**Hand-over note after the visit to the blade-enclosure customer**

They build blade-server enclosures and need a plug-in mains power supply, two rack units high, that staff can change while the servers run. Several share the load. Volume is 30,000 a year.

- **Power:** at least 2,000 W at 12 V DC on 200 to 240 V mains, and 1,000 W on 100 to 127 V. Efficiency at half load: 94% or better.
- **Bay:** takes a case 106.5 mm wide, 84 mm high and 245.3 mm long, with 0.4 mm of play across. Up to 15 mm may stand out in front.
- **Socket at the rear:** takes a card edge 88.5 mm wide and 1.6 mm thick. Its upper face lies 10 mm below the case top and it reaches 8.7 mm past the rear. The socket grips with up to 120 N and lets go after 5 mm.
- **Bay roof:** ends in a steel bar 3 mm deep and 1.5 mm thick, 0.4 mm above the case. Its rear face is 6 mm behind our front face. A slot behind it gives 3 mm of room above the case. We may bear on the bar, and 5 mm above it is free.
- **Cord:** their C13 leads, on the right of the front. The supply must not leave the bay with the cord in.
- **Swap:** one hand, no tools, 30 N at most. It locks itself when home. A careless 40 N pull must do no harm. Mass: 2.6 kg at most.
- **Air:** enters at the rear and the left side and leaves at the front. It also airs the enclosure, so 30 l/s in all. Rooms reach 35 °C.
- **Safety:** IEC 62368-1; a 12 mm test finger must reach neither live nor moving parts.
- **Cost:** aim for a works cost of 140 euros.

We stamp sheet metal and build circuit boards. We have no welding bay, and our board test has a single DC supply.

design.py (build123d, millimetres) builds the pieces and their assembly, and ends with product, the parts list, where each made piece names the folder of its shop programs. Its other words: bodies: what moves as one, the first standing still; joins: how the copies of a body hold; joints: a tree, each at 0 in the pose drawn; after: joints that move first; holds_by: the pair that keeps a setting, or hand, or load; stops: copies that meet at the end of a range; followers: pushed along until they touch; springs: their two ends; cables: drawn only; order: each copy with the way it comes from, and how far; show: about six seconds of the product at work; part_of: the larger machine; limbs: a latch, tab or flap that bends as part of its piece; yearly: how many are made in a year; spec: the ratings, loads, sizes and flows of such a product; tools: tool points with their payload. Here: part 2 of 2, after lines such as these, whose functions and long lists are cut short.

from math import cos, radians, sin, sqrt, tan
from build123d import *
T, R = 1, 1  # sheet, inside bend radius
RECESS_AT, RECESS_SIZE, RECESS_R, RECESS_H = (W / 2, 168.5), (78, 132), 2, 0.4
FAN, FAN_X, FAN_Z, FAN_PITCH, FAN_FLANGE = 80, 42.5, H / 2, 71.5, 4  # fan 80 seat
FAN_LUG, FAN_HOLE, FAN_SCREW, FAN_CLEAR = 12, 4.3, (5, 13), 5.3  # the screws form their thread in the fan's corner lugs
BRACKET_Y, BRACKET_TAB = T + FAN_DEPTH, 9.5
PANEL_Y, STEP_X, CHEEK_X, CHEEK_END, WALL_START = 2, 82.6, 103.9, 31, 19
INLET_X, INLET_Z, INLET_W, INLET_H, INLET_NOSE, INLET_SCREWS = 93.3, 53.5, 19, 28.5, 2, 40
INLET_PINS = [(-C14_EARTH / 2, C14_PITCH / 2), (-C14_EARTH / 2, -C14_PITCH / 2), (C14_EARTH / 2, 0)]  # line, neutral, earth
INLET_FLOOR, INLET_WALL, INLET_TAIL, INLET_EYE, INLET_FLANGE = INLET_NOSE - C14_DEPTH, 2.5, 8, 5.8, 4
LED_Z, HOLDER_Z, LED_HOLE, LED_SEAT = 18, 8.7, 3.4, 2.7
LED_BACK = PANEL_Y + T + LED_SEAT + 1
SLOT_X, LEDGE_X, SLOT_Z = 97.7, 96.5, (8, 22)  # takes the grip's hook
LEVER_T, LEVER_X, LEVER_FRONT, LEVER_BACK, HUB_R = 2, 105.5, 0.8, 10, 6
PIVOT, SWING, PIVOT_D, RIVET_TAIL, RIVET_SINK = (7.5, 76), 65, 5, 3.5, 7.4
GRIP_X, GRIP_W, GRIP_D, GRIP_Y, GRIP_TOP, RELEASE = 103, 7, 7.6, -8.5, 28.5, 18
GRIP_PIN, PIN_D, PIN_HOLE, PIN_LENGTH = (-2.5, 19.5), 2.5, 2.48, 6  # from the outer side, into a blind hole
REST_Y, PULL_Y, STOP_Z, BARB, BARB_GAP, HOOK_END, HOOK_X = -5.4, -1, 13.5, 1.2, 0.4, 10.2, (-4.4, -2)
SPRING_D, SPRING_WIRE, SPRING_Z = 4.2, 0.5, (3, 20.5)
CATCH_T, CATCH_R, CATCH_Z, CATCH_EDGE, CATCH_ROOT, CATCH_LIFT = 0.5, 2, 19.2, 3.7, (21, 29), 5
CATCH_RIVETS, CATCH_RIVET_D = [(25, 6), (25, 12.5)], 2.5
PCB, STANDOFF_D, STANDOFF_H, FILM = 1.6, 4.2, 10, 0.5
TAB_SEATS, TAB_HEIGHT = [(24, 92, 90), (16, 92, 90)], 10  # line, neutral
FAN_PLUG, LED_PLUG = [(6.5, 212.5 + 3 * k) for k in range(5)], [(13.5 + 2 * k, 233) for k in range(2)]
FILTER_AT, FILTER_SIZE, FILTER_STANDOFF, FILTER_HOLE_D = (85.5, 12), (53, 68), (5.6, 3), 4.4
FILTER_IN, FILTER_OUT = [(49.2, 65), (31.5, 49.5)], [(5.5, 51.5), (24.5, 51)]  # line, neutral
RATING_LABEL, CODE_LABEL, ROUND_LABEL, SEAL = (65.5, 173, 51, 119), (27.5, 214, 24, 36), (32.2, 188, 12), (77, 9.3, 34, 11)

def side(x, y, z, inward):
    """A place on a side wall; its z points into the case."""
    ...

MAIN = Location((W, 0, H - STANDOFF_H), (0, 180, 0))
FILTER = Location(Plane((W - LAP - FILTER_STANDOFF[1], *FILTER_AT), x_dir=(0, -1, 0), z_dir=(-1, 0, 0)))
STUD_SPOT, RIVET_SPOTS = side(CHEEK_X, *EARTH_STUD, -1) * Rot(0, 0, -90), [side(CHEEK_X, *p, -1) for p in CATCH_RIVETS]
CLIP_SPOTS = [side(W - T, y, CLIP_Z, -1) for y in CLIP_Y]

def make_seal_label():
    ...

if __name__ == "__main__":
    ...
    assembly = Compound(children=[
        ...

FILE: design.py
        side(0, *SEAL[:2], -1) * Rot(0, 0, 90) * make_seal_label(),  # Seal label-1
    ])


def made(name, material, finish, **more):
    return {name: {"folder": name.lower().replace(" ", "_"), "material": material, "finish": finish, **more}}


def bought(name, what, finish=None, **more):
    return {name: {"bought": what, **({"finish": finish} if finish else {}), **more}}

def thread(d, pitch, start, end, male=True):
    return [{"male": male, "d": d, "pitch": pitch, "from": [0, 0, start], "to": [0, 0, end]}]


def copies(name, *numbers):
    return [f"{name}-{n}" for n in numbers]


def put(names, way, travel=120):
    return {"put": names, "from": way, "travel": travel}


def lead(finish, d, *points):
    return {"d": d, "finish": finish, "through": [["case", list(at), list(way)] for at, way in points]}


def on(place, u, v, z=PCB):
    return tuple((place * Pos(u, v, z)).position)


UP, DOWN, LEFT, RIGHT, FORE, AFT = [0, 0, 1], [0, 0, -1], [-1, 0, 0], [1, 0, 0], [0, -1, 0], [0, 1, 0]
SHEET, FAN_UNIT, INLET_UNIT = "galvanised steel DX51D", "counter-rotating fan 80 x 76 12 V 48 W 130 CFM 1000 Pa", "IEC 60320 C14 inlet 250 V 15 A, slim screw flange, solder lugs"
FORMING_SCREW = "thread-forming pan screw {}x{} for plastics, cross recess".format(*FAN_SCREW)
DEVICES = ["Return diode-1", "Boost diode-1"] + copies("Boost MOSFET", 1, 2) + copies("Bridge MOSFET", 1, 2, 3, 4)
BARS = copies("Bus bar", 1, 2, 3, 4, 5)
LARGE_PARTS = ["Boost choke-1", "Boost choke-2", "Resonant choke-1", "Mains tab-1", "Mains tab-2", *BARS]
FLUSH_SCREW = "flat wafer-head screw M3x4 with locking patch, cross recess"
LABELS = ["Rating label-1", "Code label-1", "Round label-1"]
TAILS = [(INLET_X + x, PANEL_Y + T - INLET_FLOOR + INLET_EYE, INLET_Z + z) for x, z in INLET_PINS]

product = {
    "name": "Hot-swap 2200 W server power module",
    "yearly": 30000,
    "pieces": {
        **made("Case", SHEET, "zinc steel"),
        **made("Base", SHEET, "zinc steel"),
        **made("Fan bracket", SHEET, "zinc steel"),
        **made("Lever", "steel DC01", "nickel"),
        **made("Pivot rivet", "cold-heading steel C10C", "nickel", set=True),
        **made("Grip", "PC-ABS V0", "#6e3540 plastic"),
        **made("Latch spring", "stainless steel 304", "stainless steel"),
        **made("Catch", "stainless spring steel 301", "stainless steel"),
        **made("LED holder", "PC-ABS V0", "black plastic"),
        **made("Heat sink", "aluminium 6063-T6", "aluminium"),
        **made("Sink pad", "silicone", "#d9a0a8 rubber"),  # a filled, glass-backed grade of 1.5 W/mK
        **made("Bus bar", "copper", "tin"),
        **made("Main board", "FR4", "green"),
        **made("Filter board", "FR4", "green"),
        **made("Control card", "FR4", "green"),
        **made("Top liner", "PC V0", "black plastic", flexible=True),
        **made("Side liner", "PC V0", "black plastic", flexible=True),
        **made("Vent liner", "PC V0", "black plastic", flexible=True),
        **made("Rating label", "PET", "white plastic"),
        **made("Code label", "PET", "white plastic"),
        **made("Round label", "PET", "#d98a5a plastic"),
        **made("Seal label", "PET", "light grey plastic"),
        **bought("Fan frame", FAN_UNIT, "black plastic", material="PBT-GF30 V0", grams=290),
        **bought("Outlet rotor", FAN_UNIT, "black plastic", material="PBT-GF30 V0", grams=70),
        **bought("Inlet rotor", FAN_UNIT, "black plastic", material="PBT-GF30 V0", grams=70),
        **bought("Guard", "wire finger guard for 80 mm fans, welded and chromed", "chrome", material="steel"),
        **bought("Inlet", INLET_UNIT, "black plastic", material="PA6-GF30 V0"),  # 15 A is its North American rating, 10 A elsewhere
        **bought("Inlet pin", INLET_UNIT, "nickel", material="brass C260"),
        **bought("Inlet earth pin", INLET_UNIT, "nickel", material="brass C260"),
        **bought("Status LED", "LED 3", "#1f4a24 plastic"),
        **bought("Boost MOSFET", "superjunction MOSFET TO-247 650 V 65 milliohm, 9 W", "black plastic", grams=6),
        **bought("Boost diode", "dual SiC diode TO-247 650 V 2 x 20 A, common cathode, 10 W", "black plastic", grams=6),
        **bought("Return diode", "dual rectifier TO-247 600 V 2 x 30 A, common anode, 8 W", "black plastic", grams=6),
        **bought("Bridge MOSFET", "superjunction MOSFET TO-247 650 V 65 milliohm, 4 W", "black plastic", grams=6),
        **bought("Mains choke", "common-mode choke 22 x 13.5, 2 x 1 mH 15 A, 2 W", "copper", grams=20),
        **bought("Boost choke", "toroidal choke 34 x 20, 200 uH 12 A rms, 22 A peak, 6 W", "copper", grams=85),
        **bought("Resonant choke", "ferrite choke PQ26, 12 uH 8 A, 4 W", "dark grey plastic", grams=45),
        **bought("Transformer", "ferrite transformer 39 x 38 x 42, 32:1:1, foil secondary 183 A, 20 W loss", "#d8b830 plastic", grams=190),
        **bought("Case screw", FLUSH_SCREW, "nickel", material="steel", threads=thread(3, 0.5, 0, -4)),
        **bought("Cheek screw", FLUSH_SCREW, "nickel", material="steel", threads=thread(3, 0.5, 0, -4)),
        **bought("Filter screw", FLUSH_SCREW, "nickel", material="steel", threads=thread(3, 0.5, 0, -4)),
        **bought("Inlet screw", "ISO 7046 countersunk screw M3x10, cross recess", "nickel", material="steel", threads=thread(3, 0.5, -1.3, -10)),
        **bought("Inlet nut", "ISO10511 M3"),
        **bought("Holder screw", "countersunk thread-forming screw 3x8, cross recess", "blackened steel", material="steel", threads=thread(3, -1, -1.3, -8)),
        **bought("Guard screw", FORMING_SCREW, "nickel", material="steel", threads=thread(FAN_SCREW[0], -1.8, 0, -FAN_SCREW[1])),
        **bought("Fan screw", FORMING_SCREW, "nickel", material="steel", threads=thread(FAN_SCREW[0], -1.8, 0, -FAN_SCREW[1])),
        **bought("Board screw", "ISO7045 M3x10 with locking patch"),
        **bought("Sink screw", "ISO7045 M3x8 with locking patch"),
        **bought("Device screw", "ISO7045 M3x25"),
        **bought("Wave washer", "DIN137 M3"),
        **bought("Lever washer", "DIN137 M5"),
        **bought("Catch rivet", f"RIVET {CATCH_RIVET_D}x{T + CATCH_T}"),
        **bought("Device nut", "ISO10511 M3"),
        **bought("Standoff", f"STANDOFF M3x{STANDOFF_H}", "#9fb4c4 zinc steel"),
        **bought("Post", f"STANDOFF M3x{STANDOFF_H - RECESS_H}"),  # ordered to length
        **bought("Filter standoff", "solder-in spacer M3, 3 high", "tin", material="steel", threads=thread(3, 0.5, 1.4, -FILTER_STANDOFF[1], False)),
        **bought("Earth stud", "STUD M4x10"),
        **bought("Toothed washer", "DIN 6798 A toothed washer M4", "zinc steel", material="steel"),
        **bought("Earth lug", "crimp ring terminal M4, 1.5 mm2", "tin", material="copper"),
        **bought("Earth nut", "ISO4032 M4"),
        **bought("Grip pin", "DIN 1472 half-length grooved pin 2.5x6", "blackened steel", material="steel"),
        **bought("Mains tab", "quick-connect PCB tab 6.3 x 0.8, 20 A", "tin", material="brass C260"),
        **bought("Card header", "right-angle pin header 1 x 20, 2.54 pitch", "black plastic", material="PBT-GF30 V0"),
        **bought("Cable clip", "self-adhesive latching cable clip 12 x 12", "white plastic", material="PA6 V0"),
    },
    "bodies": {"case": ["Case-1"], "lever": ["Lever-1"], "grip": ["Grip-1", "Grip pin-1", "Latch spring-1"], "outlet rotor": ["Outlet rotor-1"], "inlet rotor": ["Inlet rotor-1"]},

    "joins": [
        *[[c, "Case-1", "press"] for c in copies("Standoff", 1, 2, 3, 4) + copies("Post", 1, 2) + ["Earth stud-1"]],  # self-clinching
        ["Pivot rivet-1", "Case-1", "stake"],
        ["Grip pin-1", "Grip-1", "press"],
        ["Status LED-1", "LED holder-1", "glue"],  # silicone
        *[[c, "Main board-1", "solder"] for c in DEVICES + LARGE_PARTS + ["Transformer-1", "Card header-1"]],  # wound parts and bulk capacitors are bedded in silicone too
        *[[c, "Transformer-1", "solder"] for c in copies("Bus bar", 1, 3, 4)],
        ["Card header-1", "Control card-1", "solder"],
        *[[c, "Filter board-1", "solder"] for c in copies("Mains choke", 1, 2) + copies("Filter standoff", 1, 2, 3)],
        *[[c, "Case-1", "glue"] for c in LABELS + ["Seal label-1", "Top liner-1", "Side liner-1", "Vent liner-1", "Cable clip-1", "Cable clip-2"]],  # self-adhesive
        ["Seal label-1", "Base-1", "glue"],
    ],
    "joints": [
        {"name": "lever", "type": "hinge", "on": "case", "moves": "lever", "at": [LEVER_X, *PIVOT], "axis": LEFT, "range": [0, SWING],
         "after": {"latch": RELEASE}, "holds_by": ["Lever washer-1", "Lever-1"]},
        {"name": "latch", "type": "hinge", "on": "lever", "moves": "grip", "at": [GRIP_X, *GRIP_PIN], "axis": LEFT, "range": [0, RELEASE]},
        {"name": "outlet fan", "type": "hinge", "on": "case", "moves": "outlet rotor", "at": [FAN_X, T, FAN_Z], "axis": AFT},
        {"name": "inlet fan", "type": "hinge", "on": "case", "moves": "inlet rotor", "at": [FAN_X, BRACKET_Y, FAN_Z], "axis": FORE},
    ],
    "stops": [{"joint": "lever", "at": at, "between": ["Lever-1", "Case-1"]} for at in (0, SWING)]
    + [{"joint": "latch", "at": at, "between": ["Grip-1", "Lever-1"]} for at in (0, RELEASE)],
    "limbs": [{"name": "catch", "of": "Catch-1", "box": [[INLET_X, 0, CATCH_Z - 1], [CHEEK_X, CATCH_ROOT[0] - 0.5, SLOT_Z[1]]],
               "at": [GRIP_X, CATCH_ROOT[0] - 0.5, CATCH_Z + CATCH_T / 2], "axis": LEFT, "range": [0, CATCH_LIFT]}],
    "followers": [{"joint": "catch", "between": ["catch", "Grip-1"], "toward": -1}],
    "springs": [{"copy": "Latch spring-1", "from": ["grip", [GRIP_X, GRIP_Y, SPRING_Z[0]]], "to": ["lever", [GRIP_X, GRIP_Y, SPRING_Z[1]]]}],
    "cables": [  # PVC leads, the earth green and yellow; they are hooked through the inlet's eyes and soldered; sleeves and plugs are not drawn
        lead("brown rubber", 2.6, (TAILS[0], UP), ((86.5, 31, 69), UP), (on(FILTER, *FILTER_IN[0]), RIGHT)),
        lead("blue rubber", 2.6, (TAILS[1], LEFT), ((85.5, 28, 50), AFT), ((85.5, 45, 59), AFT), (on(FILTER, *FILTER_IN[1]), RIGHT)),
        lead("green rubber", 2.6, (TAILS[2], DOWN), (on(STUD_SPOT, 0, 11, T + 2.8), DOWN)),
        lead("brown rubber", 2.6, (on(FILTER, *FILTER_OUT[0]), LEFT), ((88, 86, 54), AFT), (on(MAIN, *TAB_SEATS[0][:2], PCB + TAB_HEIGHT), UP)),
        lead("blue rubber", 2.6, (on(FILTER, *FILTER_OUT[1]), LEFT), ((88, 70, 66), AFT), ((89, 84, 59), AFT), (on(MAIN, *TAB_SEATS[1][:2], PCB + TAB_HEIGHT), UP)),
        *[lead(f"{colour} rubber", 1.5, ((FAN_X + FAN / 2, BRACKET_Y - FAN_FLANGE / 2, 20 - 1.6 * k), RIGHT), *[(on(p, 1.6 * (2 - k), 0, 2), AFT) for p in CLIP_SPOTS],
               (on(MAIN, *FAN_PLUG[k], PCB + 9), UP)) for k, colour in enumerate(("blue", "yellow", "white", "black", "red"))],
        *[lead(f"{colour} rubber", 1.2, ((INLET_X + 2.5 * (k - 0.5), LED_BACK + 4, LED_Z), AFT), ((92 + 1.3 * k, 22, 9), AFT), ((92 + 1.3 * k, 80, 8), AFT),
               *[(on(p, -1.3 * (k + 1), 0, 4), AFT) for p in CLIP_SPOTS], (on(MAIN, *LED_PLUG[k]), UP)) for k, colour in enumerate(("black", "white"))],
    ],
    "order": [
        {"put": ["Case-1"]},
        put(copies("Standoff", 1, 2, 3, 4) + copies("Post", 1, 2), UP, 15),
        put(["Earth stud-1", "Lever washer-1", *copies("Cheek screw", 1, 2)], RIGHT, 15),
        {"put": ["Catch-1"], "path": [[0, 3, 0], [-10, 0, 0], [0, 0, -30]]},
        put(copies("Catch rivet", 1, 2), RIGHT, 10),
        {"group": "handle", "steps": [{"put": ["Grip-1"]}, put(["Latch spring-1"], UP, 30), put(["Lever-1"], UP, 30), put(["Grip pin-1"], RIGHT, 10)]},
        {"put": ["@handle"], "path": [[0, 0, -BARB - BARB_GAP], [0, -30, 0]]},
        put(["Pivot rivet-1"], RIGHT, 10),
        {"put": ["Inlet-1", "Inlet pin-1", "Inlet pin-2", "Inlet earth pin-1"], "path": [[0, 2.5, 0], [-30, 0, 0], [0, 0, -90]]},
        put(copies("Inlet screw", 1, 2), FORE, 15),
        put(copies("Inlet nut", 1, 2), AFT, 10),
        *[{"put": [c], "path": [[-15, 0, 0], [0, 0, -40]]} for c in ("Toothed washer-1", "Earth lug-1", "Earth nut-1")],
        {"group": "lamp", "steps": [{"put": ["LED holder-1"]}, put(["Status LED-1"], AFT, 10)]},
        {"put": ["@lamp"], "path": [[0, 3, 0], [-10, 0, 0], [0, 0, -30]]},
        put(["Holder screw-1"], FORE, 15),
        {"group": "filter", "steps": [{"put": ["Filter board-1"]}, put(copies("Filter standoff", 1, 2, 3), RIGHT, 10), put(copies("Mains choke", 1, 2), LEFT, 20)]},
        *[{"put": c, "path": [[-20, 0, 0], [0, 0, -90]]} for c in (["Side liner-1"], ["@filter"])],
        put(copies("Filter screw", 1, 2, 3), RIGHT, 10),
        {"group": "fan", "steps": [
            {"put": ["Fan frame-1", "Outlet rotor-1", "Inlet rotor-1"]}, put(["Fan bracket-1"], AFT, 20), put(copies("Fan screw", 1, 2, 3, 4), AFT, 20)]},
        put(["@fan"], DOWN, 90),
        put(copies("Case screw", 1, 2), UP, 10),
        {"put": ["Top liner-1"], "path": [[0, 0, -12], [0, 170, 0]]},
        {"group": "card", "steps": [{"put": ["Control card-1"]}, put(["Card header-1"], LEFT, 10)]},
        {"group": "cooler", "steps": [
            {"put": ["Heat sink-1"]}, put(["Sink pad-1"], RIGHT, 30), put(["Sink pad-2"], LEFT, 30), put(DEVICES[:4], RIGHT, 30), put(DEVICES[4:], LEFT, 30),
            put(copies("Device screw", 1, 2, 3, 4), RIGHT, 30), put(copies("Wave washer", 1, 2, 3, 4), LEFT, 30), put(copies("Device nut", 1, 2, 3, 4), LEFT, 30)]},
        {"group": "converter", "steps": [
            {"put": ["Main board-1"]}, put(["@cooler"], DOWN, 70), put(copies("Sink screw", 1, 2), UP, 15), *[put(c, DOWN, 70) for c in (LARGE_PARTS, ["Transformer-1"], ["@card"])]]},
        {"put": ["@converter"], "path": [[0, 0, -4], [0, 170, 0]]},
        put(copies("Board screw", 1, 2, 3, 4, 5, 6), DOWN, 85),
        put(["Vent liner-1"], DOWN, 90),
        {"put": copies("Cable clip", 1, 2), "path": [[-5, 0, 0], [0, 0, -40]]},
        put(["Guard-1"], FORE, 15),
        put(copies("Guard screw", 1, 2, 3, 4), FORE, 20),
        put(["Base-1"], DOWN, 80),
        put(copies("Case screw", 3, 5, 7), LEFT, 10),
        put(copies("Case screw", 4, 6, 8), RIGHT, 10),
        put(LABELS, UP, 10),
        put(["Seal label-1"], LEFT, 10),
    ],
    "show": [
        {"light": True, "seconds": 0.3},
        {"move": {"outlet fan": 1080, "inlet fan": 1080}, "seconds": 2.2, "steady": True},
        {"light": False, "seconds": 0.2},
        {"move": {"latch": RELEASE}, "seconds": 0.5},
        {"move": {"lever": SWING}, "seconds": 1.2},
        {"move": {"latch": 0}, "seconds": 0.4},
        {"move": {"lever": 3}, "seconds": 1},
        {"move": {"lever": 0}, "seconds": 0.5},  # the hook lifts the catch and snaps in
    ],
    "part_of": "blade server enclosure",
    "spec": {
        "volts": 230, "watts": 2200, "grams": 2350,  # watts put out; it takes 100 to 240 V and gives 1200 W at low line; held to 10 A, outside North America, about 1880 W at 200 V and just over 900 W at 100 V
        "mates": [["Inlet-1", "C14"], ["Fan frame-1", "fan 80"], ["Case-1", "fan 80 seat"]],
        "swap": {"pull": FORE, "grip": "Grip-1", "release": "latch", "tools": False},
        "air": {"in": AFT, "watts": 140, "rise": 15},  # it enters by the left wall's open vents too, round the vent liner
        "live": {**{c: 400 for c in DEVICES}, "Mains tab-1": 230, "Mains tab-2": 230},
        "amps": dict(zip(BARS, (144, 183, 144, 183, 183))),  # rms; each rectifier leg carries half waves
        "loads": [{"joint": "lever", "newtons": 50}],
    },
}
